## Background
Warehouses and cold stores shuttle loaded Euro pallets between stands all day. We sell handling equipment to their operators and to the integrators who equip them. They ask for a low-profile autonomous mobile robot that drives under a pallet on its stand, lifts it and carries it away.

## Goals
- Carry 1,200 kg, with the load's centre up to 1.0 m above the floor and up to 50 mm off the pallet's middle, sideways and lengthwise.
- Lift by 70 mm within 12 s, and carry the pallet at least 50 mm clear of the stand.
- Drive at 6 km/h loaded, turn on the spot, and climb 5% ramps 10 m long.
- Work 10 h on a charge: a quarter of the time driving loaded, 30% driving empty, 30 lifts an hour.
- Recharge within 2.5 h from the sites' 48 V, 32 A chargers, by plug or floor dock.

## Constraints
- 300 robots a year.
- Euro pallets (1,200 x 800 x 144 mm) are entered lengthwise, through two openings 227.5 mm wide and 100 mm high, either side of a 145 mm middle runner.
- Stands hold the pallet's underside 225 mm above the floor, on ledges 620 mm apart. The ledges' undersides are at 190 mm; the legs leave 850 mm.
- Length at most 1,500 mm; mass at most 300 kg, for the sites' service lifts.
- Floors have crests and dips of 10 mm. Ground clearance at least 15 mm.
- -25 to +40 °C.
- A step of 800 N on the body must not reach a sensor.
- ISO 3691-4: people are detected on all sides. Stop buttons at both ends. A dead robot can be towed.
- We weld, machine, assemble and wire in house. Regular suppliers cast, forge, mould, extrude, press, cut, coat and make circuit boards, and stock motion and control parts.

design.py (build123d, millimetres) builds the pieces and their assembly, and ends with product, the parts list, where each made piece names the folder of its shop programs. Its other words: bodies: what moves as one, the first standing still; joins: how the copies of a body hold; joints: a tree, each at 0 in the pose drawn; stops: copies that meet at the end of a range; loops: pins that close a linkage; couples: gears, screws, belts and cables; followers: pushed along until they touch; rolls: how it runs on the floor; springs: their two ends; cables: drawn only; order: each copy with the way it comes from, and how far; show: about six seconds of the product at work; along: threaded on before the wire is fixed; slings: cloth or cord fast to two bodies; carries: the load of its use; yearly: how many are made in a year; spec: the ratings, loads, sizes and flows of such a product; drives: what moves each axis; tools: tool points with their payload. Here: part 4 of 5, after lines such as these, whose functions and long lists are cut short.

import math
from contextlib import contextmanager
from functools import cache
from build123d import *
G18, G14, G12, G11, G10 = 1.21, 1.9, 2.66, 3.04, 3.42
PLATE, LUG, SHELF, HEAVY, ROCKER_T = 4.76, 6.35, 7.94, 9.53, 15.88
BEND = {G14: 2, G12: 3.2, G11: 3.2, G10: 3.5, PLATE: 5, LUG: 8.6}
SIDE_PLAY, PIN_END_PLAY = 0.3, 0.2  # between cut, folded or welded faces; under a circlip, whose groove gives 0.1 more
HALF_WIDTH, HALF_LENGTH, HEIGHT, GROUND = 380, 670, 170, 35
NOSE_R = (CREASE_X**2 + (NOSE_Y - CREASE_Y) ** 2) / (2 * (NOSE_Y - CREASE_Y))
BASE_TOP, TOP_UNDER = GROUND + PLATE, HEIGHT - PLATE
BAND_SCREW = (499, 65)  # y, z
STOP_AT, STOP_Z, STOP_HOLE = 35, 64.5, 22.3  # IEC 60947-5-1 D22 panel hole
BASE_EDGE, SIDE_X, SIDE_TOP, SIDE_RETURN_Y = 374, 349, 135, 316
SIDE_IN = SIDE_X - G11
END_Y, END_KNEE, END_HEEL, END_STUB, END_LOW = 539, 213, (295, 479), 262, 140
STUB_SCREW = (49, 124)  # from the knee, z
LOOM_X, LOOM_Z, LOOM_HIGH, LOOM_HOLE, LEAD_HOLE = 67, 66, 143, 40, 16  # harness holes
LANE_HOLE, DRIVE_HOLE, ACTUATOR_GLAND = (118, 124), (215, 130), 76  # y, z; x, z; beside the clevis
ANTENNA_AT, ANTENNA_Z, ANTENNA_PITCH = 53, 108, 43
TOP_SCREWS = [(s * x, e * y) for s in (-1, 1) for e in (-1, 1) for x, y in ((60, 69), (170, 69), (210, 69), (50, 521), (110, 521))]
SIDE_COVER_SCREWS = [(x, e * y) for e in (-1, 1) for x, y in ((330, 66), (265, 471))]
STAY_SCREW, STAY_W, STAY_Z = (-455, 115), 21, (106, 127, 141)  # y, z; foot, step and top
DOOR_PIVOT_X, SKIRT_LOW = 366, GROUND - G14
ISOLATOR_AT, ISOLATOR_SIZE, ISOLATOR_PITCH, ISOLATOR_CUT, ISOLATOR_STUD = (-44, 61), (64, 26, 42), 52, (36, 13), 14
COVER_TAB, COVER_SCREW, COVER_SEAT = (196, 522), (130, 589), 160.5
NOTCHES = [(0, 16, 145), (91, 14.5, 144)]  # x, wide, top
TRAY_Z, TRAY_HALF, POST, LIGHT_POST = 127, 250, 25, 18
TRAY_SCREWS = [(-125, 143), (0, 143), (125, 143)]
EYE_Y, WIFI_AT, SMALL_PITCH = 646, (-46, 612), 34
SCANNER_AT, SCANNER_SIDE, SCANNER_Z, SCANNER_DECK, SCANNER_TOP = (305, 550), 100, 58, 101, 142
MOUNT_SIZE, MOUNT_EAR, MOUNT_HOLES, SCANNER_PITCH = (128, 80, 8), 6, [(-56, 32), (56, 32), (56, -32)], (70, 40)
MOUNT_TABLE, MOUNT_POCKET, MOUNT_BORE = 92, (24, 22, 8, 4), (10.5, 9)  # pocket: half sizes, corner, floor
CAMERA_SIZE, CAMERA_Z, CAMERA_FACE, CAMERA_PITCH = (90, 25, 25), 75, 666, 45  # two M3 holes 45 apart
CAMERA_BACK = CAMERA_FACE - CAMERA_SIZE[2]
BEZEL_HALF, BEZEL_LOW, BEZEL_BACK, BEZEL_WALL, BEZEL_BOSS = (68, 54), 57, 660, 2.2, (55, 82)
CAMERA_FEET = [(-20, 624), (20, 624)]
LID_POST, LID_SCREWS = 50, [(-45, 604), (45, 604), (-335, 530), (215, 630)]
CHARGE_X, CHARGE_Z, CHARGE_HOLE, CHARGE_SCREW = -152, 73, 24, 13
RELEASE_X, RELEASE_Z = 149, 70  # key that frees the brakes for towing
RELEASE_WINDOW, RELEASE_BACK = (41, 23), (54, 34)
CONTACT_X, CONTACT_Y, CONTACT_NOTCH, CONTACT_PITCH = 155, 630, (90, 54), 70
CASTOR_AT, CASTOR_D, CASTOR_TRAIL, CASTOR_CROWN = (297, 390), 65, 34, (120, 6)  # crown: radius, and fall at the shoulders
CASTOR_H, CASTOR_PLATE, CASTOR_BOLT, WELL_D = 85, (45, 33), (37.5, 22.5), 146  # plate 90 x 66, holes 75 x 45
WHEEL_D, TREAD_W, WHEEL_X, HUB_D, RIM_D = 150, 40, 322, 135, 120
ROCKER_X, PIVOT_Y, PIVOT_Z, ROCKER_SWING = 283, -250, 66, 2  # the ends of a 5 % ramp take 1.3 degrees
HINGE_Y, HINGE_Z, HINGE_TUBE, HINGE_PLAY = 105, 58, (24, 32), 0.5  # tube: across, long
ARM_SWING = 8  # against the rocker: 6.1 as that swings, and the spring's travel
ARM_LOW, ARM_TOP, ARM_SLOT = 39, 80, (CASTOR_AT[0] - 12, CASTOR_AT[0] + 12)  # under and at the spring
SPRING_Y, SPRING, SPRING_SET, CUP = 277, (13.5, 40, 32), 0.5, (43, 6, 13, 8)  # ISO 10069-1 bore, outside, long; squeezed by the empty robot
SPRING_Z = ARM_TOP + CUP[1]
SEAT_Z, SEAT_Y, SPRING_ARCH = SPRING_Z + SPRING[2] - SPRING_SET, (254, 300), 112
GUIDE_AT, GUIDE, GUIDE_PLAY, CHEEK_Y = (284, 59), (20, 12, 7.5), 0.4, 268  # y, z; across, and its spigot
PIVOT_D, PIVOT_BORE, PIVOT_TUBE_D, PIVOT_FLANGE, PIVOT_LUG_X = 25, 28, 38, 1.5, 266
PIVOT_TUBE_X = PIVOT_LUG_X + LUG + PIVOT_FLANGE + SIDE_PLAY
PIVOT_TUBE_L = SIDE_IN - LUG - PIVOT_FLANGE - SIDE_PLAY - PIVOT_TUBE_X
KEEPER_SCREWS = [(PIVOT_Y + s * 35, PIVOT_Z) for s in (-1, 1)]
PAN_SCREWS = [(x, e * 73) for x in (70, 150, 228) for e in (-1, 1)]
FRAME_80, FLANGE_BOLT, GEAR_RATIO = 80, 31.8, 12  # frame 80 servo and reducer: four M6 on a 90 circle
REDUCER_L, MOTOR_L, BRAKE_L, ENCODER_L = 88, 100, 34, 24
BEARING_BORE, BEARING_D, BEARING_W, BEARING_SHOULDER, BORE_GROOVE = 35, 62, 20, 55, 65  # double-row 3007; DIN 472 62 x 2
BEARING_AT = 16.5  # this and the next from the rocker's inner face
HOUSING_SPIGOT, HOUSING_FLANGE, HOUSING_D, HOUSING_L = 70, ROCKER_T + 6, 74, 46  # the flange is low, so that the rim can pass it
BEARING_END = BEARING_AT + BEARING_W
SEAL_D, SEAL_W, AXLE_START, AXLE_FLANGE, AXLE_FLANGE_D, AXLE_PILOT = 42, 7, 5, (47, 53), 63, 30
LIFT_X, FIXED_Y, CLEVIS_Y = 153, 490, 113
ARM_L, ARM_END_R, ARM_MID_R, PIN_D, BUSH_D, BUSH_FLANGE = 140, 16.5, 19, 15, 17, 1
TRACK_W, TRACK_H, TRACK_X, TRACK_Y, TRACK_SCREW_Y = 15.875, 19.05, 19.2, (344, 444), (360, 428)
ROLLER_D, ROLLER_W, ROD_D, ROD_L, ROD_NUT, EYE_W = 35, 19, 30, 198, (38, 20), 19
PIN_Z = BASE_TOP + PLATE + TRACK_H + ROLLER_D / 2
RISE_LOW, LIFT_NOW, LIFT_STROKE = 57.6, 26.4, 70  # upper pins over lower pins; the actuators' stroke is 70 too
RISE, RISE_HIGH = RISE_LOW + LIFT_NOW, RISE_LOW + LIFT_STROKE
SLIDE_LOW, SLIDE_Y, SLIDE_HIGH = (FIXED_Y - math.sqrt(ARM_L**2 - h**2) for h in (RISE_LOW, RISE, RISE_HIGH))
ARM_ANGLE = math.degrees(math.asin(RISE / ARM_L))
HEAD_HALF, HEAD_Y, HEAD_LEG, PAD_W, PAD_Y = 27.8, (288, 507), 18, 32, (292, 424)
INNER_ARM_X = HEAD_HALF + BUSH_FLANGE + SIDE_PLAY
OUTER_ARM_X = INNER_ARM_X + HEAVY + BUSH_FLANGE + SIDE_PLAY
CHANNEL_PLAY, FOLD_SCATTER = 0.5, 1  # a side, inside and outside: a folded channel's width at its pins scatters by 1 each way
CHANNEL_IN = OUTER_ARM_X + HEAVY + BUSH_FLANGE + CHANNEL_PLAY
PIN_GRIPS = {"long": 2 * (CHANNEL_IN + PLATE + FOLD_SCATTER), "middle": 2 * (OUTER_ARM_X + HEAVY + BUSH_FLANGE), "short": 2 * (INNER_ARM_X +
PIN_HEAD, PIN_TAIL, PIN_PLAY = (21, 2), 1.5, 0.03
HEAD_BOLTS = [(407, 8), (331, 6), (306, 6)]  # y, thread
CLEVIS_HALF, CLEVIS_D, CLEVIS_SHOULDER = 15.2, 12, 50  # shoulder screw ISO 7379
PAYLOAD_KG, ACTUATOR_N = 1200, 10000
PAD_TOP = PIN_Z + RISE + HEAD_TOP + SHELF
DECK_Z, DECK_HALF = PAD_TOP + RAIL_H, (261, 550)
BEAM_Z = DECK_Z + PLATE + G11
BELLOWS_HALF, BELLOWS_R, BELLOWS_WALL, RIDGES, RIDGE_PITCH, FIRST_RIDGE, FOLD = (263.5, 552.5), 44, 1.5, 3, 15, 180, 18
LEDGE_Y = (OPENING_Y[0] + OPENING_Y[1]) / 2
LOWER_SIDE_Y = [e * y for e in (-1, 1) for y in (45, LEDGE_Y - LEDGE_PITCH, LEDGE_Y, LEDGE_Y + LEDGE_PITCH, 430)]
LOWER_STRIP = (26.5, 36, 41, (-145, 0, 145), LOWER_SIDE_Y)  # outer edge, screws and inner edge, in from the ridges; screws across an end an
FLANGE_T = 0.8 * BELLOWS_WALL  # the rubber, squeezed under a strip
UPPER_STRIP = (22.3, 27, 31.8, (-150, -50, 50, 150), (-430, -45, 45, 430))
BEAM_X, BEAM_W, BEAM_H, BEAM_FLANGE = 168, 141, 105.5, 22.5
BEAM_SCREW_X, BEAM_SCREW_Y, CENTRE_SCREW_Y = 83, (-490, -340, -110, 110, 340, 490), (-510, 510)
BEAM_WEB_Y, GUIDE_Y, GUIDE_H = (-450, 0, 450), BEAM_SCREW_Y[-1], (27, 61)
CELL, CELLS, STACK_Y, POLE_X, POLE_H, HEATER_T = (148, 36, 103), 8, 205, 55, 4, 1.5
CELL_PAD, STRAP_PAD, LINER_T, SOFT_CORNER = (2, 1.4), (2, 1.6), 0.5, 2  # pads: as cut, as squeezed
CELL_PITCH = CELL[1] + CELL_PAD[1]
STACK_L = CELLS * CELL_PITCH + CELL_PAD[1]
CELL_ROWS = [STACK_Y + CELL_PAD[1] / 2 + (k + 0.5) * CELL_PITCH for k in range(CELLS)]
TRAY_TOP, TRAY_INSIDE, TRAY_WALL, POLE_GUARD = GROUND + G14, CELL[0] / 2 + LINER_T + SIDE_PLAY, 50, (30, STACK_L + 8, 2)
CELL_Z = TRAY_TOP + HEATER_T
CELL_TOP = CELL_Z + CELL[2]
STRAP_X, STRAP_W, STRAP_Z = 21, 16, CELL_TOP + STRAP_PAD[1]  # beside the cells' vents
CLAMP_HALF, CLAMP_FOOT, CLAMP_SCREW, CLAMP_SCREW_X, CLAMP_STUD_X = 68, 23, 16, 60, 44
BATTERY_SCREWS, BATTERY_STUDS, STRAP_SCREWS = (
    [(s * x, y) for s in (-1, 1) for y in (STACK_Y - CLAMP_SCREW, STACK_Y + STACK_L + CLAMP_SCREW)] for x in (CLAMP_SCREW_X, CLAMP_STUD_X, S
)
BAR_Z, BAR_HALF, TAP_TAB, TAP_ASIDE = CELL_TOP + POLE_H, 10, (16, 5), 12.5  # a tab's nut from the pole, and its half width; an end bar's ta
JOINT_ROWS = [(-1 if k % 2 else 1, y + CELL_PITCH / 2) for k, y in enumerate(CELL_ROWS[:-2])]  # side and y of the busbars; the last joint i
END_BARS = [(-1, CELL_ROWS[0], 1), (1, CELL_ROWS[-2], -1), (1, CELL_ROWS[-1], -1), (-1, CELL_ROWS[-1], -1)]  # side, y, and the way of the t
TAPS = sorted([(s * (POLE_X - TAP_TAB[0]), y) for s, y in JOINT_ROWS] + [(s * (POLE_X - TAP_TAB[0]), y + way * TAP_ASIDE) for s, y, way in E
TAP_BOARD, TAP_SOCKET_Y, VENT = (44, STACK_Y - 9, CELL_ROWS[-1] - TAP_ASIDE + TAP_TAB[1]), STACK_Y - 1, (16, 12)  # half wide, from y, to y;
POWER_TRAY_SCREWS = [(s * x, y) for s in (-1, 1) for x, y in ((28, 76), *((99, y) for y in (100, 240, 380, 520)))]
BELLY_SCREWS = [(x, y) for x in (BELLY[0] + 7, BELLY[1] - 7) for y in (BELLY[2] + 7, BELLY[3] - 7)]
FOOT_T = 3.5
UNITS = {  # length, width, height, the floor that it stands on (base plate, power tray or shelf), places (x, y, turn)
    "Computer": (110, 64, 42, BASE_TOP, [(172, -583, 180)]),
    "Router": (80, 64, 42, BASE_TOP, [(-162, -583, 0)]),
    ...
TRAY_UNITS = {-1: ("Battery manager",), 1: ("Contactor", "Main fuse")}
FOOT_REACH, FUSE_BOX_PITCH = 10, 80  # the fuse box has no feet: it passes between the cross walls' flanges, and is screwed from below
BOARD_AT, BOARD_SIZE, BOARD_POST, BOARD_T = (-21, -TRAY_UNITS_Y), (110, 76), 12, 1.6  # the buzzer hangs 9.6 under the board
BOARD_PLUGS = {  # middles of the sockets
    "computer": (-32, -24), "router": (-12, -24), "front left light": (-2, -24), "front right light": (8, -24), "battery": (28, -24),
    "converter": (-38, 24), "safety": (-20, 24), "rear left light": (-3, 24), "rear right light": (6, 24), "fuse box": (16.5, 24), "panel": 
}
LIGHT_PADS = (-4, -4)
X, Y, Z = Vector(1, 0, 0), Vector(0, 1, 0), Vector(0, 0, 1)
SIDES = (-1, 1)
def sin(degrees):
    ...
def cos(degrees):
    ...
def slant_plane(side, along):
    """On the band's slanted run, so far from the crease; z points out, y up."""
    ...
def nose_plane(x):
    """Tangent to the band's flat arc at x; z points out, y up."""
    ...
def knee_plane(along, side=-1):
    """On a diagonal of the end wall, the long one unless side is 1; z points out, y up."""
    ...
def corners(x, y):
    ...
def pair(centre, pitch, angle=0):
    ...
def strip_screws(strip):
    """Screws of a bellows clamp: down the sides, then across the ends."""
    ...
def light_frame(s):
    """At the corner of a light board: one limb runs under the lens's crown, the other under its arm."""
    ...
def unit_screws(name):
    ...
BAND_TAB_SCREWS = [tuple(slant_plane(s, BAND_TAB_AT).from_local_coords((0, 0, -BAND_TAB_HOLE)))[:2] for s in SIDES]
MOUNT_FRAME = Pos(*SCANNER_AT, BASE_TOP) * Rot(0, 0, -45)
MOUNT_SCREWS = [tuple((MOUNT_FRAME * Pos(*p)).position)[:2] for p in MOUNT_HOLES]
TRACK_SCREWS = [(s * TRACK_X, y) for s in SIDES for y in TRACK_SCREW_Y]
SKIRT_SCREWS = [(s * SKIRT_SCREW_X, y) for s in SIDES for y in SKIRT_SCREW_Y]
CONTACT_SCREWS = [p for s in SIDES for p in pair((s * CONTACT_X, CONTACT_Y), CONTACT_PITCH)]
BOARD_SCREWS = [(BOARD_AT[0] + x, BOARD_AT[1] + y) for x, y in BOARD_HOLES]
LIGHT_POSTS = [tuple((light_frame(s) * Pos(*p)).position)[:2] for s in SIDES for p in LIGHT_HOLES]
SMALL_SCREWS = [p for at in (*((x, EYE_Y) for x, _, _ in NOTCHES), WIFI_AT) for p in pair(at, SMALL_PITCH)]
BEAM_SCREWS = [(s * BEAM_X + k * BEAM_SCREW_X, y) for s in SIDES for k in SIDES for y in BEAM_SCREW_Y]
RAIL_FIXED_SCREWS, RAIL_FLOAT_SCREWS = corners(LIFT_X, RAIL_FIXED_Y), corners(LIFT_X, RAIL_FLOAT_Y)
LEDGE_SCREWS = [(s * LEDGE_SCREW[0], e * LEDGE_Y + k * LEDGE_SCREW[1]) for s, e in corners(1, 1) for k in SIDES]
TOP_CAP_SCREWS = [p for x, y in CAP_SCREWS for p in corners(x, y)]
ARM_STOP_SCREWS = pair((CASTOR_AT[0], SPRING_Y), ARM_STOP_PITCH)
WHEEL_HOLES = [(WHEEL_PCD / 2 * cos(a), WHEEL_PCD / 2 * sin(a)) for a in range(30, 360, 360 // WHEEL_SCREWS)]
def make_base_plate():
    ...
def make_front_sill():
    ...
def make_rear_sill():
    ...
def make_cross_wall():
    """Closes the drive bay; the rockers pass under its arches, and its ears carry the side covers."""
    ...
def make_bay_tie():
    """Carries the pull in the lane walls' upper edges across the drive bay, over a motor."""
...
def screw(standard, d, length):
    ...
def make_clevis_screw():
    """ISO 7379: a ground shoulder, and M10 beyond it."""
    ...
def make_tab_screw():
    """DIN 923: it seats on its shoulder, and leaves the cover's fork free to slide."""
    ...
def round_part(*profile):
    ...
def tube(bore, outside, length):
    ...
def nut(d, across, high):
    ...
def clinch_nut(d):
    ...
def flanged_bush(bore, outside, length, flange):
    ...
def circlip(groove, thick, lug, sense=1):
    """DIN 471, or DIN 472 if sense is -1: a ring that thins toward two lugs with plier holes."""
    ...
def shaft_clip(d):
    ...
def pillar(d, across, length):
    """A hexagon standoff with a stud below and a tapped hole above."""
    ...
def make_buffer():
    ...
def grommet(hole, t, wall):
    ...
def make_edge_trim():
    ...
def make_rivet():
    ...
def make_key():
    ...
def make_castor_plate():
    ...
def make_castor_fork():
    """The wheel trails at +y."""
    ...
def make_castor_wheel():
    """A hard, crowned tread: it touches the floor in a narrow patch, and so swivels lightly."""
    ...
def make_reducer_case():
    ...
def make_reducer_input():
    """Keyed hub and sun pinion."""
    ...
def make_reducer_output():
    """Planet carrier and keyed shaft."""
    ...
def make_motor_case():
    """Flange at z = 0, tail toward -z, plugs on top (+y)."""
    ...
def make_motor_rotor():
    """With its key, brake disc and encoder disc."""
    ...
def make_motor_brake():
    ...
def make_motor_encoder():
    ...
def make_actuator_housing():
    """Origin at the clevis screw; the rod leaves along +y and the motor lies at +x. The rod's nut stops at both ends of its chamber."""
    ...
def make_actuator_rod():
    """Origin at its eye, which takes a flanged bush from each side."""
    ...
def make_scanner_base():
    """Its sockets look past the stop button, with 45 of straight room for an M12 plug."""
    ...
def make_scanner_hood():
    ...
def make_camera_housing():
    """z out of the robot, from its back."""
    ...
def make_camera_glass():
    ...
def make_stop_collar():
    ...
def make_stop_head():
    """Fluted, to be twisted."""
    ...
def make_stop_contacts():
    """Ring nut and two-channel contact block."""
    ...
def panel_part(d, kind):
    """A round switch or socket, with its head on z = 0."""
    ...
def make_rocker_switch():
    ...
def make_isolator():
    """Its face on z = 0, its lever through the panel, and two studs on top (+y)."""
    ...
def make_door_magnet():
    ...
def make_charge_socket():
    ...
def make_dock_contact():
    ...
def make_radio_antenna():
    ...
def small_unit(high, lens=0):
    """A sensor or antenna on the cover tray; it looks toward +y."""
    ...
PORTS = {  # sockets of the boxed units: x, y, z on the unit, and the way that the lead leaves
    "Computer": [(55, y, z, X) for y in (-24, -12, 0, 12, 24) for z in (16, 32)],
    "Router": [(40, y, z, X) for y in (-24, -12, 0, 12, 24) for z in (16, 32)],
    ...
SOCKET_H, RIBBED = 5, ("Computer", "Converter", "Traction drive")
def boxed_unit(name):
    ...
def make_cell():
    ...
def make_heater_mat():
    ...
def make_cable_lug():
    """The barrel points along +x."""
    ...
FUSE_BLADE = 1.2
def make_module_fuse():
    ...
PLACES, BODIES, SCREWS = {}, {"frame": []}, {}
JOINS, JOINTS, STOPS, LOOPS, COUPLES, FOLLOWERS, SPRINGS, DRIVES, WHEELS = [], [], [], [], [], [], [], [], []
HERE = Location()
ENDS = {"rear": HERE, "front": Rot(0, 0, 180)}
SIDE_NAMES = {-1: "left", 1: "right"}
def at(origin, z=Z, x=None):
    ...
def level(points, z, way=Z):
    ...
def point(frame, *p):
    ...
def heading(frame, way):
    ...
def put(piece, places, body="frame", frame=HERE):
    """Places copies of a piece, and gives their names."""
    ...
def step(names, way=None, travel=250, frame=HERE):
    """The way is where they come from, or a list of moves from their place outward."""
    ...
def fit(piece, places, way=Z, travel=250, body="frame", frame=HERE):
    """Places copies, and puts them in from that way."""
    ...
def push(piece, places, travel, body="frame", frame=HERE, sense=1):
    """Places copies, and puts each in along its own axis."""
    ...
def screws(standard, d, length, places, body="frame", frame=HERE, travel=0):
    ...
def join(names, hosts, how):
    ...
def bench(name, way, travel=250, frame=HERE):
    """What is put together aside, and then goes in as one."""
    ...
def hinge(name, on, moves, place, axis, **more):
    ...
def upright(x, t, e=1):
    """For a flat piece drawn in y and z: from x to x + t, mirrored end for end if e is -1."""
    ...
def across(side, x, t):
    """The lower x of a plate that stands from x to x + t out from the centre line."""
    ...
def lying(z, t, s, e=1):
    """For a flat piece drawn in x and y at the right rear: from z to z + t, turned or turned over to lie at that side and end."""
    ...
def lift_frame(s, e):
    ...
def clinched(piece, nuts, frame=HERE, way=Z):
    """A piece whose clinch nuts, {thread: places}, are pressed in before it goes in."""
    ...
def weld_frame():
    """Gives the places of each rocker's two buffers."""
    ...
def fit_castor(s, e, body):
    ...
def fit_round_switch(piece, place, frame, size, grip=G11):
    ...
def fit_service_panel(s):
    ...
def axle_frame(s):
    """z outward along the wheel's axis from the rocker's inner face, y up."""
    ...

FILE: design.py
def fit_trailing_arm(s, rocker):
    """The floor pushes it up against its spring."""
    body, x = f"{SIDE_NAMES[s]} arm", s * CASTOR_AT[0]
    on = lambda out: at((x + s * out, HINGE_Y, HINGE_Z), X * s)
    with bench(body, Y, 60):
        arm = fit("Trailing arm", upright(x - ROCKER_T / 2, ROCKER_T), None, body=body)
        join(fit("Arm fork", Pos(x, HINGE_Y, HINGE_Z), -Y, 30, body), arm, "weld")
        join(fit("Castor pad", Pos(x, CASTOR_AT[1], CASTOR_H), -Z, 30, body), arm, "weld")
        join(fit("Spring cup", Pos(x, SPRING_Y, ARM_TOP), Z, 60, body), arm, "weld")
        join(push("Arm guide", [at((x + k * ROCKER_T / 2, *GUIDE_AT), X * k) for k in SIDES], 15, body), arm, "press")
        fit_castor(s, 1, body)
    pin = push("Hinge pin", on(-PIN_GRIPS["hinge"] / 2), PIN_GRIPS["hinge"] + 10, body, sense=-1)
    join(push("Pin circlip", on(PIN_GRIPS["hinge"] / 2 + PIN_END_PLAY + 0.01), 12, body), pin, "snap")
    spring = fit("Bogie spring", Pos(x, SPRING_Y, SPRING_Z), Z, 60, body)
    hinge(body, rocker, body, [x, HINGE_Y, HINGE_Z], [1, 0, 0], range=[-ARM_SWING, ARM_SWING])
    FOLLOWERS.append({"joint": body, "between": [*spring, f"Spring seat-{1 + (s > 0)}"], "toward": 1})
    SPRINGS.append({"copy": spring[0], "from": [body, [x, SPRING_Y, SPRING_Z]], "to": ["frame", [x, SPRING_Y, SEAT_Z]]})


def fit_bogie(s, buffer_places):
    """Rocker, drive, trailing arm and both castors go in from below as one. For a new tyre only the skirt comes off:
    on stands the wheel's screws face the arch, and the wheel is drawn 3.5 off its pilot, lowered on to the housing, and drawn out."""
    side, hub = SIDE_NAMES[s], axle_frame(s)
    arm, wheel, rotor = f"{side} rocker", f"{side} wheel", f"{side} rotor"
    along = lambda piece, z, body, way=Z, travel=70: fit(piece, Pos(0, 0, z), way, travel, body, hub)
    pivot = lambda x, sense=1: at((s * x, PIVOT_Y, PIVOT_Z), X * s * sense)
    bolts = corners(FLANGE_BOLT, FLANGE_BOLT)
    buffers = push("Buffer", [at(p, -Z) for p in buffer_places], 10)
    screws("ISO4762", 8, 14, at((s * CASTOR_AT[0], SPRING_Y, SEAT_Z), -Z))
    # The floor sets the rocker and the trailing arm, through their three wheels; they swing over crests and dips, and to their stops on stands
    hinge(arm, "frame", arm, [s * WHEEL_X, PIVOT_Y, PIVOT_Z], [1, 0, 0], range=[-ROCKER_SWING, ROCKER_SWING])
    with bench(f"{side} bogie", -Z):
        rocker = fit("Rocker", upright(across(s, ROCKER_X, ROCKER_T), ROCKER_T), None, body=arm)
        boss = join(push("Pivot tube", pivot(PIVOT_TUBE_X), 30, arm), rocker, "weld")
        knuckle = lambda k: at((s * (CASTOR_AT[0] + k * HINGE_TUBE[1] / 2), HINGE_Y, HINGE_Z), X * s * k)
        eye = join(push("Hinge tube", knuckle(-1) * Pos(0, 0, -HINGE_TUBE[1]), 40, arm), rocker, "weld")
        join(fit("Castor pad", Pos(s * CASTOR_AT[0], -CASTOR_AT[1], CASTOR_H), -Z, 30, arm), rocker, "weld")
        join(push("Arm bush", [knuckle(k) for k in SIDES], 15, arm), eye, "press")
        join(push("Pivot bush", [pivot(PIVOT_TUBE_X, -1), pivot(PIVOT_TUBE_X + PIVOT_TUBE_L)], 30, arm), boss, "press")
        with bench(f"{side} hub", Z, 70, hub):
            housing = along("Bearing housing", 0, arm, None)
            rings = step(put("Bearing outer ring", Pos(0, 0, BEARING_AT), arm, hub) + put("Bearing inner ring", Pos(0, 0, BEARING_AT), wheel, hub), Z, 50, hub)
            join(along("Bore circlip", BEARING_END + 0.02, arm), housing, "snap")
            join(along("Shaft seal", HOUSING_L - SEAL_W, arm), housing, "press")
            axle = join(along("Axle", 0, wheel), rings[1:], "press")
            join(along("Axle circlip", BEARING_AT - 1.55, wheel, -Z, 20), axle, "snap")
        with bench(f"{side} gear motor", -Z, 60, hub):
            gears = put("Reducer input", HERE, rotor, hub) + put("Reducer output", HERE, wheel, hub)
            step(put("Reducer case", HERE, arm, hub) + gears)
            along("Key", 8, wheel, X, 20)
            flange = hub * Pos(0, 0, -REDUCER_L)
            motor = put("Motor case", HERE, arm, flange) + put("Motor rotor", HERE, rotor, flange)
            step(motor + put("Motor brake", Pos(0, 0, -MOTOR_L), arm, flange) + put("Motor encoder", Pos(0, 0, -MOTOR_L - BRAKE_L), arm, flange), -Z, 50, hub)
            screws("ISO4762", 6, 20, level(bolts, -8, -Z), arm, flange)
        screws("ISO10642", 6, 35, level(bolts, HOUSING_FLANGE), arm, hub)
        with bench(f"{side} wheel", Z, 50, hub):
            rim = along("Wheel hub", 0, wheel, None)
            tyre = join(along("Tyre", 0, wheel), rim, "overmould")
        screws("ISO10642", 6, 12, level(WHEEL_HOLES, WEB_FACE), wheel, hub)
        fit_castor(s, -1, arm)
        fit_trailing_arm(s, arm)
    fit("Arm stop", at((s * CASTOR_AT[0], SPRING_Y, GROUND), -Z, X), -Z, 20)
    screws("ISO10642", 4, 8, level([(s * x, y) for x, y in ARM_STOP_SCREWS], GROUND - G10, -Z))
    push("Pivot pin", pivot(SIDE_IN, -1), 100, sense=-1)
    fit("Pin keeper", upright(across(s, SIDE_X, G11), G11), X * s, 20)
    screws("ISO7380", 4, 10, [at((s * (SIDE_X + G11), *p), X * s) for p in KEEPER_SCREWS])
    hinge(wheel, arm, wheel, point(hub, 0, 0, BEARING_AT + BEARING_W / 2), [1, 0, 0])
    hinge(rotor, arm, rotor, point(flange, 0, 0, -MOTOR_L / 2), [1, 0, 0])
    STOPS.extend({"joint": arm, "at": k * ROCKER_SWING, "between": [*rocker, buffer]} for k, buffer in zip(SIDES, buffers))
    COUPLES.append({"follows": rotor, "drive": wheel, "ratio": GEAR_RATIO, "between": gears, "unit": True})
    # 3.2 N m rated and 9.5 peak at the motor, 12:1 at 94 %; 3000 rpm is 1.96 m/s on the tyre
    DRIVES.append({"joint": wheel, "by": motor, "rated": 36, "peak": 100, "speed": 3000 * 6 / GEAR_RATIO, "brake": True})
    WHEELS.append([wheel, tyre[0]])


def fit_lift(s, e):
    name, spot = f"{'front' if e < 0 else 'rear'} {SIDE_NAMES[s]}", lift_frame(s, e)
    outer, inner, rod = f"{name} outer arms", f"{name} inner arms", f"{name} rod"
    foot, slider, knee, crown, rider = (FIXED_Y, PIN_Z), (SLIDE_Y, PIN_Z), ((FIXED_Y + SLIDE_Y) / 2, PIN_Z + RISE / 2), (FIXED_Y, PIN_Z + RISE), (SLIDE_Y, PIN_Z + RISE)
    on = lambda x, joint, sense=1: at((x, *joint), X * sense)

    def arm_place(k, x, rise):
        return at((across(k, x, HEAVY) + HEAVY, *knee), -X, (0, -cos(ARM_ANGLE), rise * sin(ARM_ANGLE)))

    def lock(x, body, rise):
        tip = at((ARM_L / 2, (PIN_D - PIN_PLAY) / 2 + 8, HEAVY / 2), Y)
        screws("ISO4026", 5, 8, [arm_place(k, x, rise) * tip for k in SIDES], body, spot)

    def arms(x, body, fixed, rise, flange_in):
        """A pair of arms with their bushes; the flanges are the thrust washers."""
        for k in SIDES:
            with bench(f"{body} {SIDE_NAMES[k]}", X * k, 60, spot):
                arm = fit("Scissor arm", arm_place(k, x, rise), None, body=body, frame=spot)
                end = on(k * x, fixed, -k) if flange_in else on(k * (x + HEAVY), fixed, k)
                join(push("Arm bush", [end, on(k * (x + HEAVY), knee, k)], 15, body, spot), arm, "press")

    def pin(size, joint, body, shimmed=False):
        grip, out = PIN_GRIPS[size], s * e  # the head lies toward the lane wall, and the circlip toward the web
        if shimmed:  # one a side on a channel of true width; each is left out or doubled to suit
            push("Shim washer", [on(k * (CHANNEL_IN + PLATE), joint, k) for k in SIDES], 10, body, spot)
        names = push(f"{size.title()} pin", on(-out * grip / 2, joint, out), grip + 10, body, spot, -1)
        join(push("Pin circlip", on(out * (grip / 2 + PIN_END_PLAY + 0.01), joint, out), 12, body, spot), names, "snap")
        return names

    def spacers(x, joint, body, way, piece="Scissor spacer"):
        fit(piece, [on(k * x, joint, k) for k in SIDES], way, 60, body, spot)

    with bench(f"{name} lift", Z):
        with bench(f"{name} channel", None):
            channel = fit("Lift channel", HERE, None, frame=spot)
            join(fit("Track", [Pos(k * TRACK_X, 0, BASE_TOP + PLATE) for k in SIDES], frame=spot), channel, "weld")
        with bench(f"{name} scissor", Z, 150):
            with bench(f"{name} head", None):
                head = fit("Lift head", Pos(0, 0, PIN_Z + RISE), None, body="deck", frame=spot)
                join(fit("Head pad", Pos(0, 0, PAD_TOP - SHELF), Z, 30, "deck", spot), head, "weld")
                join(fit("Wear strip", Pos(0, 0, PIN_Z + RISE + ROLLER_D / 2), -Z, 45, "deck", spot), head, "weld")
            arms(INNER_ARM_X, inner, crown, -1, True)
            pin("short", crown, "deck")
            arms(OUTER_ARM_X, outer, foot, 1, False)
            pin("middle", knee, outer)
            fit("Track roller", on(-ROLLER_W / 2, rider), -Y, 110, outer, spot)
            spacers(ROLLER_W / 2 + 0.1, rider, outer, -Z, "Roller spacer")
            spacers(HEAD_HALF + 0.15, rider, outer, Z)
            pin("middle", rider, outer)
            lock(OUTER_ARM_X, outer, 1)
        pin("long", foot, "frame", shimmed=True)
        fit("Track roller", [on(k * (EYE_W / 2 + 0.2), slider, k) for k in SIDES], -Y, 60, inner, spot)
        spacers(INNER_ARM_X + HEAVY + 0.1, slider, inner, -Y)
        motor_side = HERE if s == e else Rot(0, 180, 0)
        actuator = put("Actuator housing", Pos(0, CLEVIS_Y, PIN_Z) * motor_side, "frame", spot) + put("Actuator rod", Pos(0, *slider), rod, spot)
        with bench(f"{name} actuator", -Y, 100, spot):
            step(actuator)
            join(push("Arm bush", [on(k * (EYE_W / 2 - BUSH_FLANGE), slider, k) for k in SIDES], 15, rod, spot), actuator[1:], "press")
        pin("long", slider, inner)
        lock(INNER_ARM_X, inner, -1)
    screws("ISO10642", 5, 20, level(TRACK_SCREWS, GROUND, -Z), frame=spot)
    grip = CLEVIS_HALF + HEAVY
    push("Clevis screw", at((s * (LIFT_X + grip), e * CLEVIS_Y, PIN_Z), X * s), CLEVIS_SHOULDER + 19)
    push("Lock nut M10", at((s * (LIFT_X + grip - CLEVIS_SHOULDER), e * CLEVIS_Y, PIN_Z), -X * s), 19)
    there = lambda joint: point(spot, 0, *joint)
    hinge(f"{name} foot", "frame", outer, there(foot), [1, 0, 0])
    hinge(f"{name} knee", outer, inner, there(knee), [1, 0, 0])
    JOINTS.append({"name": f"{name} actuator", "type": "slide", "on": "frame", "moves": rod, "at": point(spot, 0, CLEVIS_Y + 180, PIN_Z), "axis": heading(spot, Y), "range": [round(SLIDE_LOW - SLIDE_Y, 2), round(SLIDE_HIGH - SLIDE_Y, 2)]})
    LOOPS.extend([{"between": [inner, "deck"], "at": there(crown), "axis": [1, 0, 0]}, {"between": [rod, inner], "at": there(slider), "axis": [1, 0, 0]}])
    DRIVES.append({"joint": f"{name} actuator", "by": actuator, "rated": ACTUATOR_N, "peak": 12000, "speed": 7, "brake": True})
    if (s, e) == (1, 1):
        travel = [-LIFT_NOW, LIFT_STROKE - LIFT_NOW]
        JOINTS.insert(0, {"name": "lift", "type": "slide", "on": "frame", "moves": "deck", "at": [0, 0, DECK_Z], "axis": [0, 0, 1], "range": travel, "holds_by": actuator})
        STOPS.extend({"joint": "lift", "at": end, "between": actuator[::-1]} for end in travel)


def fit_battery(e):
    """A module of eight cells. It is built on the bench, in a jig that squeezes the pads."""
    end, middle, name = Rot(0, 0, 90 - 90 * e), STACK_Y + STACK_L / 2, "front" if e < 0 else "rear"
    bar_top, far = BAR_Z + G14, CELL_ROWS[-1]
    with bench(f"{name} battery", Z, 30, end):
        tray = fit("Battery tray", Pos(0, 0, GROUND), None, frame=end)
        join(push("Clinch stud M5", level(BATTERY_STUDS, GROUND), 15, frame=end, sense=-1), tray, "press")
        join(fit("Heater mat", Pos(0, middle, TRAY_TOP), frame=end), tray, "glue")
        join(fit("Cell liner", [at((s * TRAY_INSIDE, middle, TRAY_TOP + BEND[G14] + TRAY_WALL / 2), -X * s, Y) for s in SIDES], frame=end), tray, "glue")
        for k in range(CELLS + 1):  # pads and cells are stacked in turn
            fit("Cell pad", at((0, CELL_ROWS[0] + (k - 0.5) * CELL_PITCH + CELL_PAD[0] / 2, CELL_Z + CELL[2] / 2), -Y, X), frame=end)
            if k < CELLS:
                fit("Cell", Pos(0, CELL_ROWS[k], CELL_Z), frame=end)
        nuts = level(pair((0, CLAMP_SCREW), 2 * CLAMP_SCREW_X), G10) + level(pair((0, CLAMP_SCREW), 2 * STRAP_X), STRAP_Z - TRAY_TOP - G10, -Z)
        for place in (Pos(0, STACK_Y + STACK_L, TRAY_TOP), Pos(0, STACK_Y, TRAY_TOP) * Rot(0, 0, 180)):
            clinched("Cell clamp", {5: nuts}, end * place)
        push("Lock nut M5", level(BATTERY_STUDS, TRAY_TOP + G10), 12, frame=end)
        for x, y in pair((0, middle), 2 * STRAP_X):
            pad = fit("Strap pad", Pos(x, y, CELL_TOP), frame=end)
            join(fit("Cell strap", Pos(x, y, STRAP_Z), frame=end), pad, "glue")
        screws("ISO7380", 5, 10, level(STRAP_SCREWS, STRAP_Z + G14), frame=end)
        for s, y in JOINT_ROWS:
            clinched("Busbar", {3: [at((-TAP_TAB[0], 0, 0), -Z)]}, end * at((s * POLE_X, y, BAR_Z), Z, X * s))
        for s, y, way in END_BARS:
            up = -s * way
            clinched("End bar", {3: [at((-TAP_TAB[0], -TAP_ASIDE, G14 * (up < 0)), -Z * up)]}, end * Pos(s * POLE_X, y) * lying(BAR_Z, G14, s, -way))
        fit("Module fuse", Pos(POLE_X, far - CELL_PITCH / 2, bar_top), frame=end)
        fit("Cable lug", [at((-POLE_X, CELL_ROWS[0], bar_top), Z, -Y), at((-POLE_X, far, bar_top), Z, X)], frame=end)
        screws("ISO7380", 6, 8, level([p for s, y in JOINT_ROWS for p in pair((s * POLE_X, y), CELL_PITCH, 90)], bar_top), frame=end)
        screws("ISO7380", 6, 10, [Pos(s * POLE_X, y, bar_top + (FUSE_BLADE if s > 0 else G14)) for s, y, _ in END_BARS], frame=end)
        fit("Tap board", Pos(0, 0, bar_top), Z, 30, frame=end)
        screws("ISO7380", 3, 5, level(TAPS, bar_top + BOARD_T), frame=end)
    screws("ISO7380", 5, 12, level(BATTERY_SCREWS, GROUND - G12, -Z), frame=end)


def unit_frame(name, k=0):
    x, y, turn = UNITS[name][4][k]
    return Pos(x, y, UNITS[name][3]) * Rot(0, 0, turn)


def fit_unit(name):
    fit(name, [unit_frame(name, k) for k in range(len(UNITS[name][4]))])
    screws("ISO7380", 4, 8, level(unit_screws(name), UNITS[name][3] + FOOT_T))


def fit_power_tray(e):
    """A battery module with the main fuse and contactors, or with the battery manager and the distribution board.
    For service its ten screws come out, and it is lowered on its leads; nothing on top of the robot is touched."""
    name = "Front tray" if e < 0 else "Rear tray"
    with bench(name.lower(), -Z, 150):
        fit(name, Pos(0, 0, GROUND - G12), None)
        fit_battery(e)
        for unit in TRAY_UNITS[e]:
            fit_unit(unit)
        if e < 0:
            push("Board pillar", level(BOARD_SCREWS, GROUND), 10)
            fit("Distribution board", Pos(*BOARD_AT, GROUND + BOARD_POST))
            screws("ISO7380", 3, 6, level(BOARD_SCREWS, GROUND + BOARD_POST + BOARD_T))
    screws("ISO7380", 5, 8, level([(x, e * y) for x, y in POWER_TRAY_SCREWS], GROUND - G12, -Z))


def fit_electrics():
    for name, unit in UNITS.items():
        if unit[3] != GROUND and name != "Fuse box":
            fit_unit(name)
    fit("Fuse box", unit_frame("Fuse box"))
    screws("ISO7380", 4, 10, level(pair((0, 0), FUSE_BOX_PITCH, 90), GROUND, -Z))
    fit("Dock contact", [Pos(s * CONTACT_X, CONTACT_Y, BASE_TOP) for s in SIDES])
    screws("ISO7380", 4, 8, level(CONTACT_SCREWS, BASE_TOP + FOOT_T))

def fit_end(name, end):
    """Scanner, band, stop buttons, camera and lid."""
    mount = end * MOUNT_FRAME
    screws("ISO7380", 4, 6, knee_plane(STUB_SCREW[0], 1).location * Pos(0, STUB_SCREW[1]), frame=end)
    with bench(f"{name} scanner", Y, 150, mount):
        step(put("Scanner base", Pos(0, 0, SCANNER_Z - BASE_TOP), frame=mount) + put("Scanner hood", Pos(0, 0, SCANNER_DECK - BASE_TOP), frame=mount))
        fit("Scanner mount", HERE, -Z, 20, frame=mount)
        screws("ISO7380", 5, 16, level(corners(SCANNER_PITCH[0] / 2, SCANNER_PITCH[1] / 2), MOUNT_BORE[1], -Z), frame=mount)
    screws("ISO7380", 4, 16, level(MOUNT_SCREWS, BASE_TOP + MOUNT_EAR), frame=end)
    knee = knee_plane(ANTENNA_AT).location * Pos(0, ANTENNA_Z)
    push("Radio antenna", knee, 20, frame=end)
    screws("ISO7380", 3, 6, level(pair((0, 0), ANTENNA_PITCH), 2), frame=end * knee)
    release = nose_plane(RELEASE_X).location * Pos(0, RELEASE_Z, -G11 - RELEASE_BACK[0] ** 2 / (8 * NOSE_R) - 0.05)
    if name == "rear":
        with bench("rear band", Y, 220):
            hoop = fit("Rear band", HERE, None)
            join(fit("Release plate", Pos(0, 0, -G11), -Z, 20, frame=release), hoop, "weld")
    else:
        fit("Front band", HERE, Y, 220, frame=end)
    screws("ISO7380", 4, 8, level(BAND_TAB_SCREWS, BASE_TOP + G11), frame=end)
    screws("ISO7380", 4, 8, [at((s * HALF_WIDTH, *BAND_SCREW), X * s) for s in SIDES], frame=end)
    if name == "rear":
        socket = nose_plane(CHARGE_X).location * Pos(0, CHARGE_Z)
        push("Charge socket", socket, 40)
        screws("ISO7380", 3, 6, level([(s * CHARGE_SCREW, s * CHARGE_SCREW) for s in SIDES], 2.5), frame=socket)
        fit_round_switch("Key switch", release, end, 19)
    for s in SIDES:
        button = end * slant_plane(s, STOP_AT).location * Pos(0, STOP_Z)
        step(put("Stop collar", button) + put("Stop head", button), Z, 30, button)  # the head latches in and twists out
        fit("Stop contacts", Pos(0, 0, -G11), -Z, 10, frame=button)
    back = lambda x, z, y=CAMERA_BACK, sense=1: at((x, y, z), Y * sense, -X)
    with bench(f"{name} camera", Z, 60):
        fit("Camera bracket", HERE, None, frame=end)
        step(put("Camera housing", back(0, CAMERA_Z), frame=end) + put("Camera glass", back(0, CAMERA_Z, CAMERA_FACE - 2), frame=end), Y, 30, end)
        screws("ISO7380", 3, 6, [back(s * CAMERA_PITCH / 2, CAMERA_Z, CAMERA_BACK - G11, -1) for s in SIDES], frame=end)
        fit("Camera bezel", HERE, Y, 40, frame=end)
        screws("TAPPING", 2.9, 13, [back(s * BEZEL_BOSS[0], BEZEL_BOSS[1], CAMERA_BACK - G11, -1) for s in SIDES], frame=end)
    screws("ISO7380", 4, 8, level(CAMERA_FEET, BASE_TOP + G11), frame=end)
    push("Lid pillar", level(LID_SCREWS, BASE_TOP), 60, frame=end)
    fit("Bay lid", Pos(0, 0, BASE_TOP + LID_POST), [Z * 4, Y * 220], frame=end)
    screws("ISO7380", 4, 8, level(LID_SCREWS, BASE_TOP + LID_POST + G14), frame=end)


def fit_panels():
    for end in ENDS.values():
        fit("Belly cover", [lying(GROUND - G18, G18, s) for s in SIDES], -Z, 30, frame=end)
        screws("ISO7380", 4, 6, level([(s * x, y) for s in SIDES for x, y in BELLY_SCREWS], GROUND - G18, -Z), frame=end)
        fit("Motor pan", HERE, -Z, 30, frame=end)
        screws("ISO7380", 5, 8, level(PAN_SCREWS, GROUND - G11, -Z), frame=end)
    for s in SIDES:
        fit(f"{SIDE_NAMES[s].title()} skirt", HERE, X * s, 80)
        side = Rot(0, 0, 90 - 90 * s)
        with bench(f"{SIDE_NAMES[s]} side cover", X, 140, side):
            cover = fit("Side cover", HERE, None, frame=side)
            join(fit("Cover stay", HERE, -Z, 40, frame=side), cover, "weld")
            join(push("Clinch nut M5", level(SIDE_COVER_SCREWS, TOP_UNDER - G14, -Z), 8, frame=side), cover, "press")
        screws("ISO7380", 4, 8, at((SIDE_X + G14, *STAY_SCREW), X), frame=side)
    screws("ISO7380", 4, 6, level(SKIRT_SCREWS, SKIRT_LOW, -Z))
    with bench("top plate", Z, 60):
        top = fit("Top plate", Pos(0, 0, TOP_UNDER), None)
        join(fit("Pole guard", level(corners(POLE_X, STACK_Y + STACK_L / 2), TOP_UNDER - POLE_GUARD[2]), -Z, 10), top, "glue")
        fit("Bellows ledge", [at((0, e * LEDGE_Y, HEIGHT), Z, X * s) for s, e in corners(1, 1)], -Z, 20)
        screws("ISO10642", 4, 12, level(LEDGE_SCREWS, HEIGHT))
    screws("ISO10642", 5, 10, level(TOP_SCREWS + TOP_CAP_SCREWS, HEIGHT))
    screws("ISO7380", 5, 10, level([(s * x, y) for s in SIDES for x, y in SIDE_COVER_SCREWS], HEIGHT))


def fit_cover_tray(name, end):
    floor, posts = TRAY_Z + G14, [(s * COVER_SCREW[0], COVER_SCREW[1]) for s in SIDES]
    with bench(f"{name} cover tray", Y, 150, end):
        tray = fit("Cover tray", HERE, None, frame=end)
        join(push("Standoff M3", level(LIGHT_POSTS, TRAY_Z), 30, frame=end, sense=-1) + push("Standoff M4", level(posts, TRAY_Z), 30, frame=end, sense=-1), tray, "press")
        join(push("Clinch nut M3", level(SMALL_SCREWS, TRAY_Z, -Z), 8, frame=end), tray, "press")
        for piece, spot in zip(("Wide camera", "Range sensor", "WiFi antenna"), (*((x, EYE_Y) for x, _, _ in NOTCHES), WIFI_AT)):
            fit(piece, Pos(*spot, floor), Z, 40, frame=end)
        screws("ISO7380", 3, 6, level(SMALL_SCREWS, floor + 2), frame=end)
        fit("Light board", [light_frame(s) for s in SIDES], Z, 20, frame=end)
        screws("ISO7380", 3, 6, level(LIGHT_POSTS, TRAY_Z + LIGHT_POST + BOARD_T), frame=end)
    screws("ISO7380", 4, 8, [at((x, END_Y + G14, z), Y) for x, z in TRAY_SCREWS], frame=end)
    push("Tray grommet", [at((s * LOOM_X, END_Y - G10, LOOM_HIGH), Y) for s in SIDES], 15, frame=end)
    push("Tab screw", level([(s * COVER_TAB[0], COVER_TAB[1]) for s in SIDES], TOP_UNDER), 12, frame=end)


def fit_cover(name, end):
    """It slides in under the bellows on to its tab screws, so two screws free it with the deck in place."""
    with bench(f"{name} cover", Y, 200, end):
        cover = fit("End cover", HERE, None, frame=end)
        for lens in ("Left lens", "Right lens"):
            join(fit(lens, HERE, Z, 50, frame=end), cover, "glue")
    screws("ISO7380", 4, 16, level([(s * COVER_SCREW[0], COVER_SCREW[1]) for s in SIDES], COVER_SEAT), frame=end)


def fit_deck():
    with bench("bellows", Z, 80):
        bellows = fit("Bellows", HERE, None)
        for kind, strip, z, body in (("Lower", LOWER_STRIP, HEIGHT + FLANGE_T, "frame"), ("Upper", UPPER_STRIP, DECK_Z - FLANGE_T - PLATE, "deck")):
            for turn in range(0, 360, 90):
                side, reach = Rot(0, 0, turn), BELLOWS_HALF[turn % 180 == 0] - strip[1]
                names = fit(f"{kind} {'end' if turn % 180 == 0 else 'side'} strip", Pos(0, reach, z), [-Y * 20, Z * 80], body=body, frame=side)
                if kind == "Upper":  # bonded under the flange, so that they stay in line with its holes once the deck is on
                    join(names, bellows, "glue")
    sides = 2 * len(LOWER_SIDE_Y)
    for length, spots in ((10, strip_screws(LOWER_STRIP)[:sides]), (8, strip_screws(LOWER_STRIP)[sides:])):
        screws("ISO7380", 4, length, level(spots, HEIGHT + FLANGE_T + G12), travel=70)
    with bench("deck", Z, 60):
        fit("Deck rail", [Pos(s * LIFT_X, 0, PAD_TOP) for s in SIDES], None, body="deck")
        fit("Deck", Pos(0, 0, DECK_Z), Z, 30, "deck")
        screws("ISO10642", 5, 16, level(RAIL_FIXED_SCREWS, DECK_Z + PLATE), "deck")
        screws("ISO7380", 5, 16, level(RAIL_FLOAT_SCREWS, DECK_Z + PLATE), "deck")
    for y, size in HEAD_BOLTS:
        screws("ISO4762", size, 35, level(corners(LIFT_X, y), DECK_Z), "deck")
    screws("ISO10642", 4, 10, level(strip_screws(UPPER_STRIP), DECK_Z + PLATE), "deck")
    fit("Beam sheet", Pos(0, 0, DECK_Z + PLATE), Z, 30, "deck")
    screws("ISO7380", 4, 8, level([(0, y) for y in CENTRE_SCREW_Y], BEAM_Z), "deck")


def fit_beams():
    for s in SIDES:
        spot = Pos(s * BEAM_X, 0, BEAM_Z) * Rot(0, 0, 90 - 90 * s)
        with bench(f"{SIDE_NAMES[s]} beam", Z, 60):
            beam = fit("Beam", HERE, None, body="deck", frame=spot)
            join(fit("Beam web", [at((0, y + G12 / 2, 0), -Y, X) for y in BEAM_WEB_Y], -Z, 120, "deck", spot), beam, "weld")
            join(fit("Beam guide", [at((-BEAM_W / 2, e * GUIDE_Y, 0), Z, -X) for e in SIDES], -X, 30, "deck", spot), beam, "weld")
            for turn in (0, 180):
                tip = spot * Rot(0, 0, turn) * Pos(0, DECK_HALF[1])
                nose = join(fit("Beam nose", HERE, Y, 30, "deck", tip), beam, "weld")
                join(fit("Beam chin", HERE, -Z, 60, "deck", tip), nose, "weld")
            join(fit("Grip pad", Pos(0, 0, BEAM_H), Z, 20, "deck", spot), beam, "glue")
    screws("ISO7380", 4, 10, level(BEAM_SCREWS, BEAM_Z + G12), "deck")


BUFFER_PLACES = weld_frame()
for side, end in corners(1, 1):
    fit_lift(side, end)
for side in SIDES:
    fit_bogie(side, BUFFER_PLACES[side])
    fit_service_panel(side)
for end in SIDES:
    fit_power_tray(end)
fit_electrics()
for end in ENDS.items():
    fit_end(*end)
fit_panels()
for end in ENDS.items():
    fit_cover_tray(*end)
fit_deck()
for end in ENDS.items():
    fit_cover(*end)
fit_beams()


def copies(piece, shape):
    return [place * shape for place in PLACES[piece]]


def screw_copies(piece):
    return copies(piece, screw(*SCREWS[piece][:3]))


if __name__ == "__main__":
    assembly = Compound(children=[
        *copies("Base plate", make_base_plate()),  # Base plate
        *copies("Thrust block", make_thrust_block()),  # Thrust block
        *copies("Left wall", make_left_wall()),  # Left wall
        *copies("Clinch nut M4", clinch_nut(4)),  # Clinch nut M4
        *copies("Right wall", make_right_wall()),  # Right wall
        *copies("Front sill", make_front_sill()),  # Front sill
        *copies("Rear sill", make_rear_sill()),  # Rear sill
        *copies("Cross wall", make_cross_wall()),  # Cross wall
        *copies("Clinch nut M5", clinch_nut(5)),  # Clinch nut M5
        *copies("Bay tie", make_bay_tie()),  # Bay tie
        *copies("Splash wall", make_splash_wall()),  # Splash wall
        *copies("Lane wall", make_lane_wall()),  # Lane wall
        *copies("End wall", make_end_wall()),  # End wall
        *copies("Lift web", make_lift_web()),  # Lift web
        *copies("Cover rib", make_cover_rib()),  # Cover rib
        *copies("Corner rib", make_corner_rib()),  # Corner rib
        *copies("Wing rib", make_wing_rib()),  # Wing rib
        *copies("Corner shelf", make_corner_shelf()),  # Corner shelf
        *copies("Shelf gusset", make_shelf_gusset()),  # Shelf gusset
        *copies("Shelf tab", make_shelf_tab()),  # Shelf tab
        *copies("Pivot wall", make_pivot_wall()),  # Pivot wall
        *copies("Web tie", make_web_tie()),  # Web tie
        *copies("Rocker bridge", make_rocker_bridge()),  # Rocker bridge
        *copies("Spring wall", make_spring_wall()),  # Spring wall
        *copies("Spring bridge", make_spring_bridge()),  # Spring bridge
        *copies("Bogie cap", make_bogie_cap()),  # Bogie cap
        *copies("Spring seat", make_spring_seat()),  # Spring seat
        *copies("Spring cup", make_spring_cup()),  # Spring cup
        *copies("Guide cheek", make_guide_cheek()),  # Guide cheek
        *copies("Drive shelf", make_drive_shelf()),  # Drive shelf
        *copies("Stop pad", make_stop_pad()),  # Stop pad
        *copies("Clevis lug", make_clevis_lug()),  # Clevis lug
        *copies("Band bracket", make_band_bracket()),  # Band bracket
        *copies("Pivot lug", make_pivot_lug()),  # Pivot lug
        *copies("Tie plate", make_tie_plate()),  # Tie plate
        *copies("Loom grommet", grommet(LOOM_HOLE, G10, 3)),  # Loom grommet
        *copies("Lead grommet", grommet(LEAD_HOLE, G10, 4)),  # Lead grommet
        *copies("Edge trim", make_edge_trim()),  # Edge trim
        *copies("Castor wheel", make_castor_wheel()),  # Castor wheel
        *copies("Castor plate", make_castor_plate()),  # Castor plate
        *copies("Castor fork", make_castor_fork()),  # Castor fork
        *copies("Socket panel", make_socket_panel()),  # Socket panel
        *copies("Service socket", panel_part(19, "socket")),  # Service socket
        *copies("Isolator", make_isolator()),  # Isolator
        *copies("Panel nut M19", nut(19, 22, 3)),  # Panel nut M19
        *copies("Door magnet", make_door_magnet()),  # Door magnet
        *copies("Door", make_door()),  # Door
        *copies("Wave washer", tube(4.3, 9, 0.5)),  # Wave washer
        *copies("Rivet", make_rivet()),  # Rivet
        *copies("Buffer", make_buffer()),  # Buffer
        *copies("Rocker", make_rocker()),  # Rocker
        *copies("Pivot tube", make_pivot_tube()),  # Pivot tube
        *copies("Castor pad", make_castor_pad()),  # Castor pad
        *copies("Pivot bush", flanged_bush(PIVOT_D, PIVOT_BORE, 21.5, 35)),  # Pivot bush
        *copies("Bearing housing", make_bearing_housing()),  # Bearing housing
        *copies("Bearing outer ring", tube(48.1, BEARING_D, BEARING_W)),  # Bearing outer ring
        *copies("Bearing inner ring", tube(BEARING_BORE, 48, BEARING_W)),  # Bearing inner ring
        *copies("Bore circlip", circlip(BORE_GROOVE, 2, 7.3, -1)),  # Bore circlip
        *copies("Shaft seal", tube(SEAL_D, BEARING_D, SEAL_W)),  # Shaft seal
        *copies("Axle", make_axle()),  # Axle
        *copies("Axle circlip", shaft_clip(BEARING_BORE)),  # Axle circlip
        *copies("Reducer input", make_reducer_input()),  # Reducer input
        *copies("Reducer output", make_reducer_output()),  # Reducer output
        *copies("Reducer case", make_reducer_case()),  # Reducer case
        *copies("Key", make_key()),  # Key
        *copies("Motor case", make_motor_case()),  # Motor case
        *copies("Motor rotor", make_motor_rotor()),  # Motor rotor
        *copies("Motor brake", make_motor_brake()),  # Motor brake
        *copies("Motor encoder", make_motor_encoder()),  # Motor encoder
        *copies("Wheel hub", make_wheel_hub()),  # Wheel hub
        *copies("Tyre", make_tyre()),  # Tyre
        *copies("Pivot pin", make_pivot_pin()),  # Pivot pin
        *copies("Pin keeper", make_pin_keeper()),  # Pin keeper
        *copies("Hinge tube", make_hinge_tube()),  # Hinge tube
        *copies("Trailing arm", make_trailing_arm()),  # Trailing arm
        *copies("Arm fork", make_arm_fork()),  # Arm fork
        *copies("Arm guide", make_arm_guide()),  # Arm guide
        *copies("Hinge pin", make_hinge_pin()),  # Hinge pin
        *copies("Bogie spring", tube(*SPRING[:2], SPRING[2] - SPRING_SET)),  # Bogie spring
        *copies("Arm stop", make_arm_stop()),  # Arm stop
        *copies("Switch panel", make_switch_panel()),  # Switch panel
        *copies("Face plate", make_face_plate()),  # Face plate
        *copies("Key switch", panel_part(19, "key")),  # Key switch
        *copies("Push button", panel_part(16, "button")),  # Push button
        *copies("Panel nut M16", nut(16, 18, 3)),  # Panel nut M16
        *copies("Rocker switch", make_rocker_switch()),  # Rocker switch
        *copies("Lift channel", make_lift_channel()),  # Lift channel
        *copies("Track", make_track()),  # Track
        *copies("Lift head", make_lift_head()),  # Lift head
        *copies("Head pad", make_head_pad()),  # Head pad
        *copies("Wear strip", make_wear_strip()),  # Wear strip
        *copies("Scissor arm", make_scissor_arm()),  # Scissor arm
        *copies("Arm bush", flanged_bush(PIN_D, BUSH_D, 9, 23)),  # Arm bush
        *copies("Short pin", make_short_pin()),  # Short pin
        *copies("Pin circlip", shaft_clip(PIN_D)),  # Pin circlip
        *copies("Middle pin", make_middle_pin()),  # Middle pin
        *copies("Track roller", tube(PIN_D, ROLLER_D, ROLLER_W)),  # Track roller
        *copies("Roller spacer", make_roller_spacer()),  # Roller spacer
        *copies("Scissor spacer", make_scissor_spacer()),  # Scissor spacer
        *copies("Shim washer", tube(PIN_D + 0.1, PIN_HEAD[0], FOLD_SCATTER)),  # Shim washer
        *copies("Long pin", make_long_pin()),  # Long pin
        *copies("Actuator housing", make_actuator_housing()),  # Actuator housing
        *copies("Actuator rod", make_actuator_rod()),  # Actuator rod
        *copies("Clevis screw", make_clevis_screw()),  # Clevis screw
        *copies("Lock nut M10", nut(10, 16, 11.4)),  # Lock nut M10
        *copies("Front tray", make_front_tray()),  # Front tray
        *copies("Rear tray", make_rear_tray()),  # Rear tray
        *copies("Battery tray", make_battery_tray()),  # Battery tray
        *copies("Clinch stud M5", round_part((0, 0), (2.5, 0), (2.5, 12), (0, 12))),  # Clinch stud M5
        *copies("Heater mat", make_heater_mat()),  # Heater mat
        *copies("Cell", make_cell()),  # Cell
        *copies("Cell liner", make_cell_liner()),  # Cell liner
        *copies("Cell pad", make_cell_pad()),  # Cell pad
        *copies("Cell clamp", make_cell_clamp()),  # Cell clamp
        *copies("Lock nut M5", nut(5, 8, 6.2)),  # Lock nut M5
        *copies("Strap pad", make_strap_pad()),  # Strap pad
        *copies("Cell strap", make_cell_strap()),  # Cell strap
        *copies("Busbar", make_busbar()),  # Busbar
        *copies("End bar", make_end_bar()),  # End bar
        *copies("Module fuse", make_module_fuse()),  # Module fuse
        *copies("Tap board", make_tap_board()),  # Tap board
        *copies("Cable lug", make_cable_lug()),  # Cable lug
        *copies("Computer", boxed_unit("Computer")),  # Computer
        *copies("Router", boxed_unit("Router")),  # Router
        *copies("Converter", boxed_unit("Converter")),  # Converter
        *copies("Safety controller", boxed_unit("Safety controller")),  # Safety controller
        *copies("Brake release", boxed_unit("Brake release")),  # Brake release
        *copies("Traction drive", boxed_unit("Traction drive")),  # Traction drive
        *copies("Battery manager", boxed_unit("Battery manager")),  # Battery manager
        *copies("Contactor", boxed_unit("Contactor")),  # Contactor
        *copies("Charge diode", boxed_unit("Charge diode")),  # Charge diode
        *copies("Main fuse", boxed_unit("Main fuse")),  # Main fuse
        *copies("Fuse box", boxed_unit("Fuse box")),  # Fuse box
        *copies("Board pillar", pillar(3, 5.5, BOARD_POST)),  # Board pillar
        *copies("Distribution board", make_distribution_board()),  # Distribution board
        *copies("Dock contact", make_dock_contact()),  # Dock contact
        *copies("Scanner base", make_scanner_base()),  # Scanner base
        *copies("Scanner hood", make_scanner_hood()),  # Scanner hood
        *copies("Scanner mount", make_scanner_mount()),  # Scanner mount
        *copies("Radio antenna", make_radio_antenna()),  # Radio antenna
        *copies("Rear band", make_rear_band()),  # Rear band
        *copies("Release plate", make_release_plate()),  # Release plate
        *copies("Charge socket", make_charge_socket()),  # Charge socket
        *copies("Stop collar", make_stop_collar()),  # Stop collar
        *copies("Stop head", make_stop_head()),  # Stop head
        *copies("Stop contacts", make_stop_contacts()),  # Stop contacts
        *copies("Camera bracket", make_camera_bracket()),  # Camera bracket
        *copies("Camera housing", make_camera_housing()),  # Camera housing
        *copies("Camera glass", make_camera_glass()),  # Camera glass
        *copies("Camera bezel", make_camera_bezel()),  # Camera bezel
        *copies("Lid pillar", pillar(4, 7, LID_POST)),  # Lid pillar
        *copies("Bay lid", make_bay_lid()),  # Bay lid
        *copies("Front band", make_front_band()),  # Front band
        *copies("Belly cover", make_belly_cover()),  # Belly cover
        *copies("Motor pan", make_motor_pan()),  # Motor pan
        *copies("Left skirt", make_left_skirt()),  # Left skirt
        *copies("Side cover", make_side_cover()),  # Side cover
        *copies("Cover stay", make_cover_stay()),  # Cover stay
        *copies("Right skirt", make_right_skirt()),  # Right skirt
        *copies("Top plate", make_top_plate()),  # Top plate
        *copies("Pole guard", make_pole_guard()),  # Pole guard
        *copies("Bellows ledge", make_bellows_ledge()),  # Bellows ledge
        *copies("Cover tray", make_cover_tray()),  # Cover tray
        *copies("Standoff M3", tube(3, 4.2, LIGHT_POST)),  # Standoff M3
        *copies("Standoff M4", tube(4, 7.1, POST)),  # Standoff M4
        *copies("Clinch nut M3", clinch_nut(3)),  # Clinch nut M3
        *copies("Wide camera", small_unit(18, 14)),  # Wide camera
        *copies("Range sensor", small_unit(15, 11)),  # Range sensor
        *copies("WiFi antenna", small_unit(10)),  # WiFi antenna
        *copies("Light board", make_light_board()),  # Light board
        *copies("Tray grommet", grommet(LEAD_HOLE, G10 + G14, 2.4)),  # Tray grommet
        *copies("Tab screw", make_tab_screw()),  # Tab screw
        *copies("End cover", make_end_cover()),  # End cover
        *copies("Left lens", make_left_lens()),  # Left lens
        *copies("Right lens", make_right_lens()),  # Right lens
        *copies("Bellows", make_bellows()),  # Bellows
        *copies("Lower end strip", make_lower_end_strip()),  # Lower end strip
        *copies("Lower side strip", make_lower_side_strip()),  # Lower side strip
        *copies("Upper end strip", make_upper_end_strip()),  # Upper end strip
        *copies("Upper side strip", make_upper_side_strip()),  # Upper side strip
        *copies("Deck rail", make_deck_rail()),  # Deck rail
        *copies("Deck", make_deck()),  # Deck
        *copies("Beam sheet", make_beam_sheet()),  # Beam sheet
        *copies("Beam", make_beam()),  # Beam
        *copies("Beam web", make_beam_web()),  # Beam web
        *copies("Beam guide", make_beam_guide()),  # Beam guide
        *copies("Beam nose", make_beam_nose()),  # Beam nose
        *copies("Beam chin", make_beam_chin()),  # Beam chin
        *copies("Grip pad", make_grip_pad()),  # Grip pad
        *screw_copies("Button screw M3x4"),  # Button screw M3x4
        *screw_copies("Button screw M3x5"),  # Button screw M3x5
        *screw_copies("Button screw M3x6"),  # Button screw M3x6
        *screw_copies("Button screw M3x8"),  # Button screw M3x8
        *screw_copies("Button screw M4x10"),  # Button screw M4x10
        *screw_copies("Button screw M4x16"),  # Button screw M4x16
        *screw_copies("Button screw M4x6"),  # Button screw M4x6
        *screw_copies("Button screw M4x8"),  # Button screw M4x8
        *screw_copies("Button screw M5x10"),  # Button screw M5x10
        *screw_copies("Button screw M5x12"),  # Button screw M5x12
        *screw_copies("Button screw M5x16"),  # Button screw M5x16
        *screw_copies("Button screw M5x8"),  # Button screw M5x8
        *screw_copies("Button screw M6x10"),  # Button screw M6x10
        *screw_copies("Button screw M6x8"),  # Button screw M6x8
        *screw_copies("Cap screw M6x20"),  # Cap screw M6x20
        *screw_copies("Cap screw M6x35"),  # Cap screw M6x35
        *screw_copies("Cap screw M8x14"),  # Cap screw M8x14
        *screw_copies("Cap screw M8x35"),  # Cap screw M8x35
        *screw_copies("Countersunk screw M4x10"),  # Countersunk screw M4x10
        *screw_copies("Countersunk screw M4x12"),  # Countersunk screw M4x12
        *screw_copies("Countersunk screw M4x8"),  # Countersunk screw M4x8
        *screw_copies("Countersunk screw M5x10"),  # Countersunk screw M5x10
        *screw_copies("Countersunk screw M5x16"),  # Countersunk screw M5x16

        *screw_copies("Countersunk screw M5x20"),  # Countersunk screw M5x20
        *screw_copies("Countersunk screw M6x12"),  # Countersunk screw M6x12
        *screw_copies("Countersunk screw M6x35"),  # Countersunk screw M6x35
        *screw_copies("Set screw M5x8"),  # Set screw M5x8
        *screw_copies("Tapping screw 2.9x13"),  # Tapping screw 2.9x13
    ])


# ======================================================================== harness
POWER, DATA, WIRE, RED, ORANGE = "black rubber", "grey plastic", "#2f55a4 plastic", "#b8322e plastic", "#e0761e plastic"
CABLE_BEND = 3.4  # radius over diameter


def tip(frame, p, way, run, body="frame"):
    """The end of a lead: its body, its place, and the corner to which it runs straight."""
    place = Vector(point(frame, *p))
    return body, place, place + Vector(heading(frame, way)) * run


def port(unit, k, run, copy=0):
    *p, way = PORTS[unit][k]
    return tip(unit_frame(unit, copy), tuple(Vector(p) + way * SOCKET_H), way, run)


def socket(name, run):
    return tip(PLACES["Distribution board"][0], (*BOARD_PLUGS[name], BOARD_T), Z, run)


TERMINALS = {  # on a piece: the place of its first terminal, the step to the second, and the way that the lead leaves
    "Cable lug": ((20, 0, 4.5), 0, X), "Tap board": ((0, TAP_BOARD[1], BOARD_T + 3), 0, -Y), "Heater mat": ((-73.5, -STACK_L / 2 - 12, 3.5), 0, -Y),
    "Motor case": ((-12, 50, -70), 24, Z), "Actuator housing": ((ACTUATOR_GLAND, 14, 0), 0, -Y), "Isolator": ((-20, ISOLATOR_SIZE[1] / 2 + 4, -ISOLATOR_STUD), 40, Y),
    "Dock contact": ((-20, -2, 12), 40, Z), "Charge socket": ((0.2 - CHARGE_HOLE / 2, 0, -19), 0, -X),
    "Scanner base": ((-SCANNER_SIDE / 2, -34, 14), 18, -X), "Camera housing": ((0, 0, 0), 0, -Z),
    "Wide camera": ((0, -12, 8), 0, -Y), "Range sensor": ((-7, -12, 8), 0, -Y), "WiFi antenna": ((0, -12, 6), 0, -Y), "Radio antenna": ((0, -8, 3.3), 0, -Y),
    "Light board": ((*LIGHT_PADS, 0), 0, -Z), "Stop contacts": ((-6, 0, -33), 12, -Z),
    **{name: ((-3, 0, -22), 6, -Z) for name in ("Key switch", "Push button", "Rocker switch", "Service socket")},
}
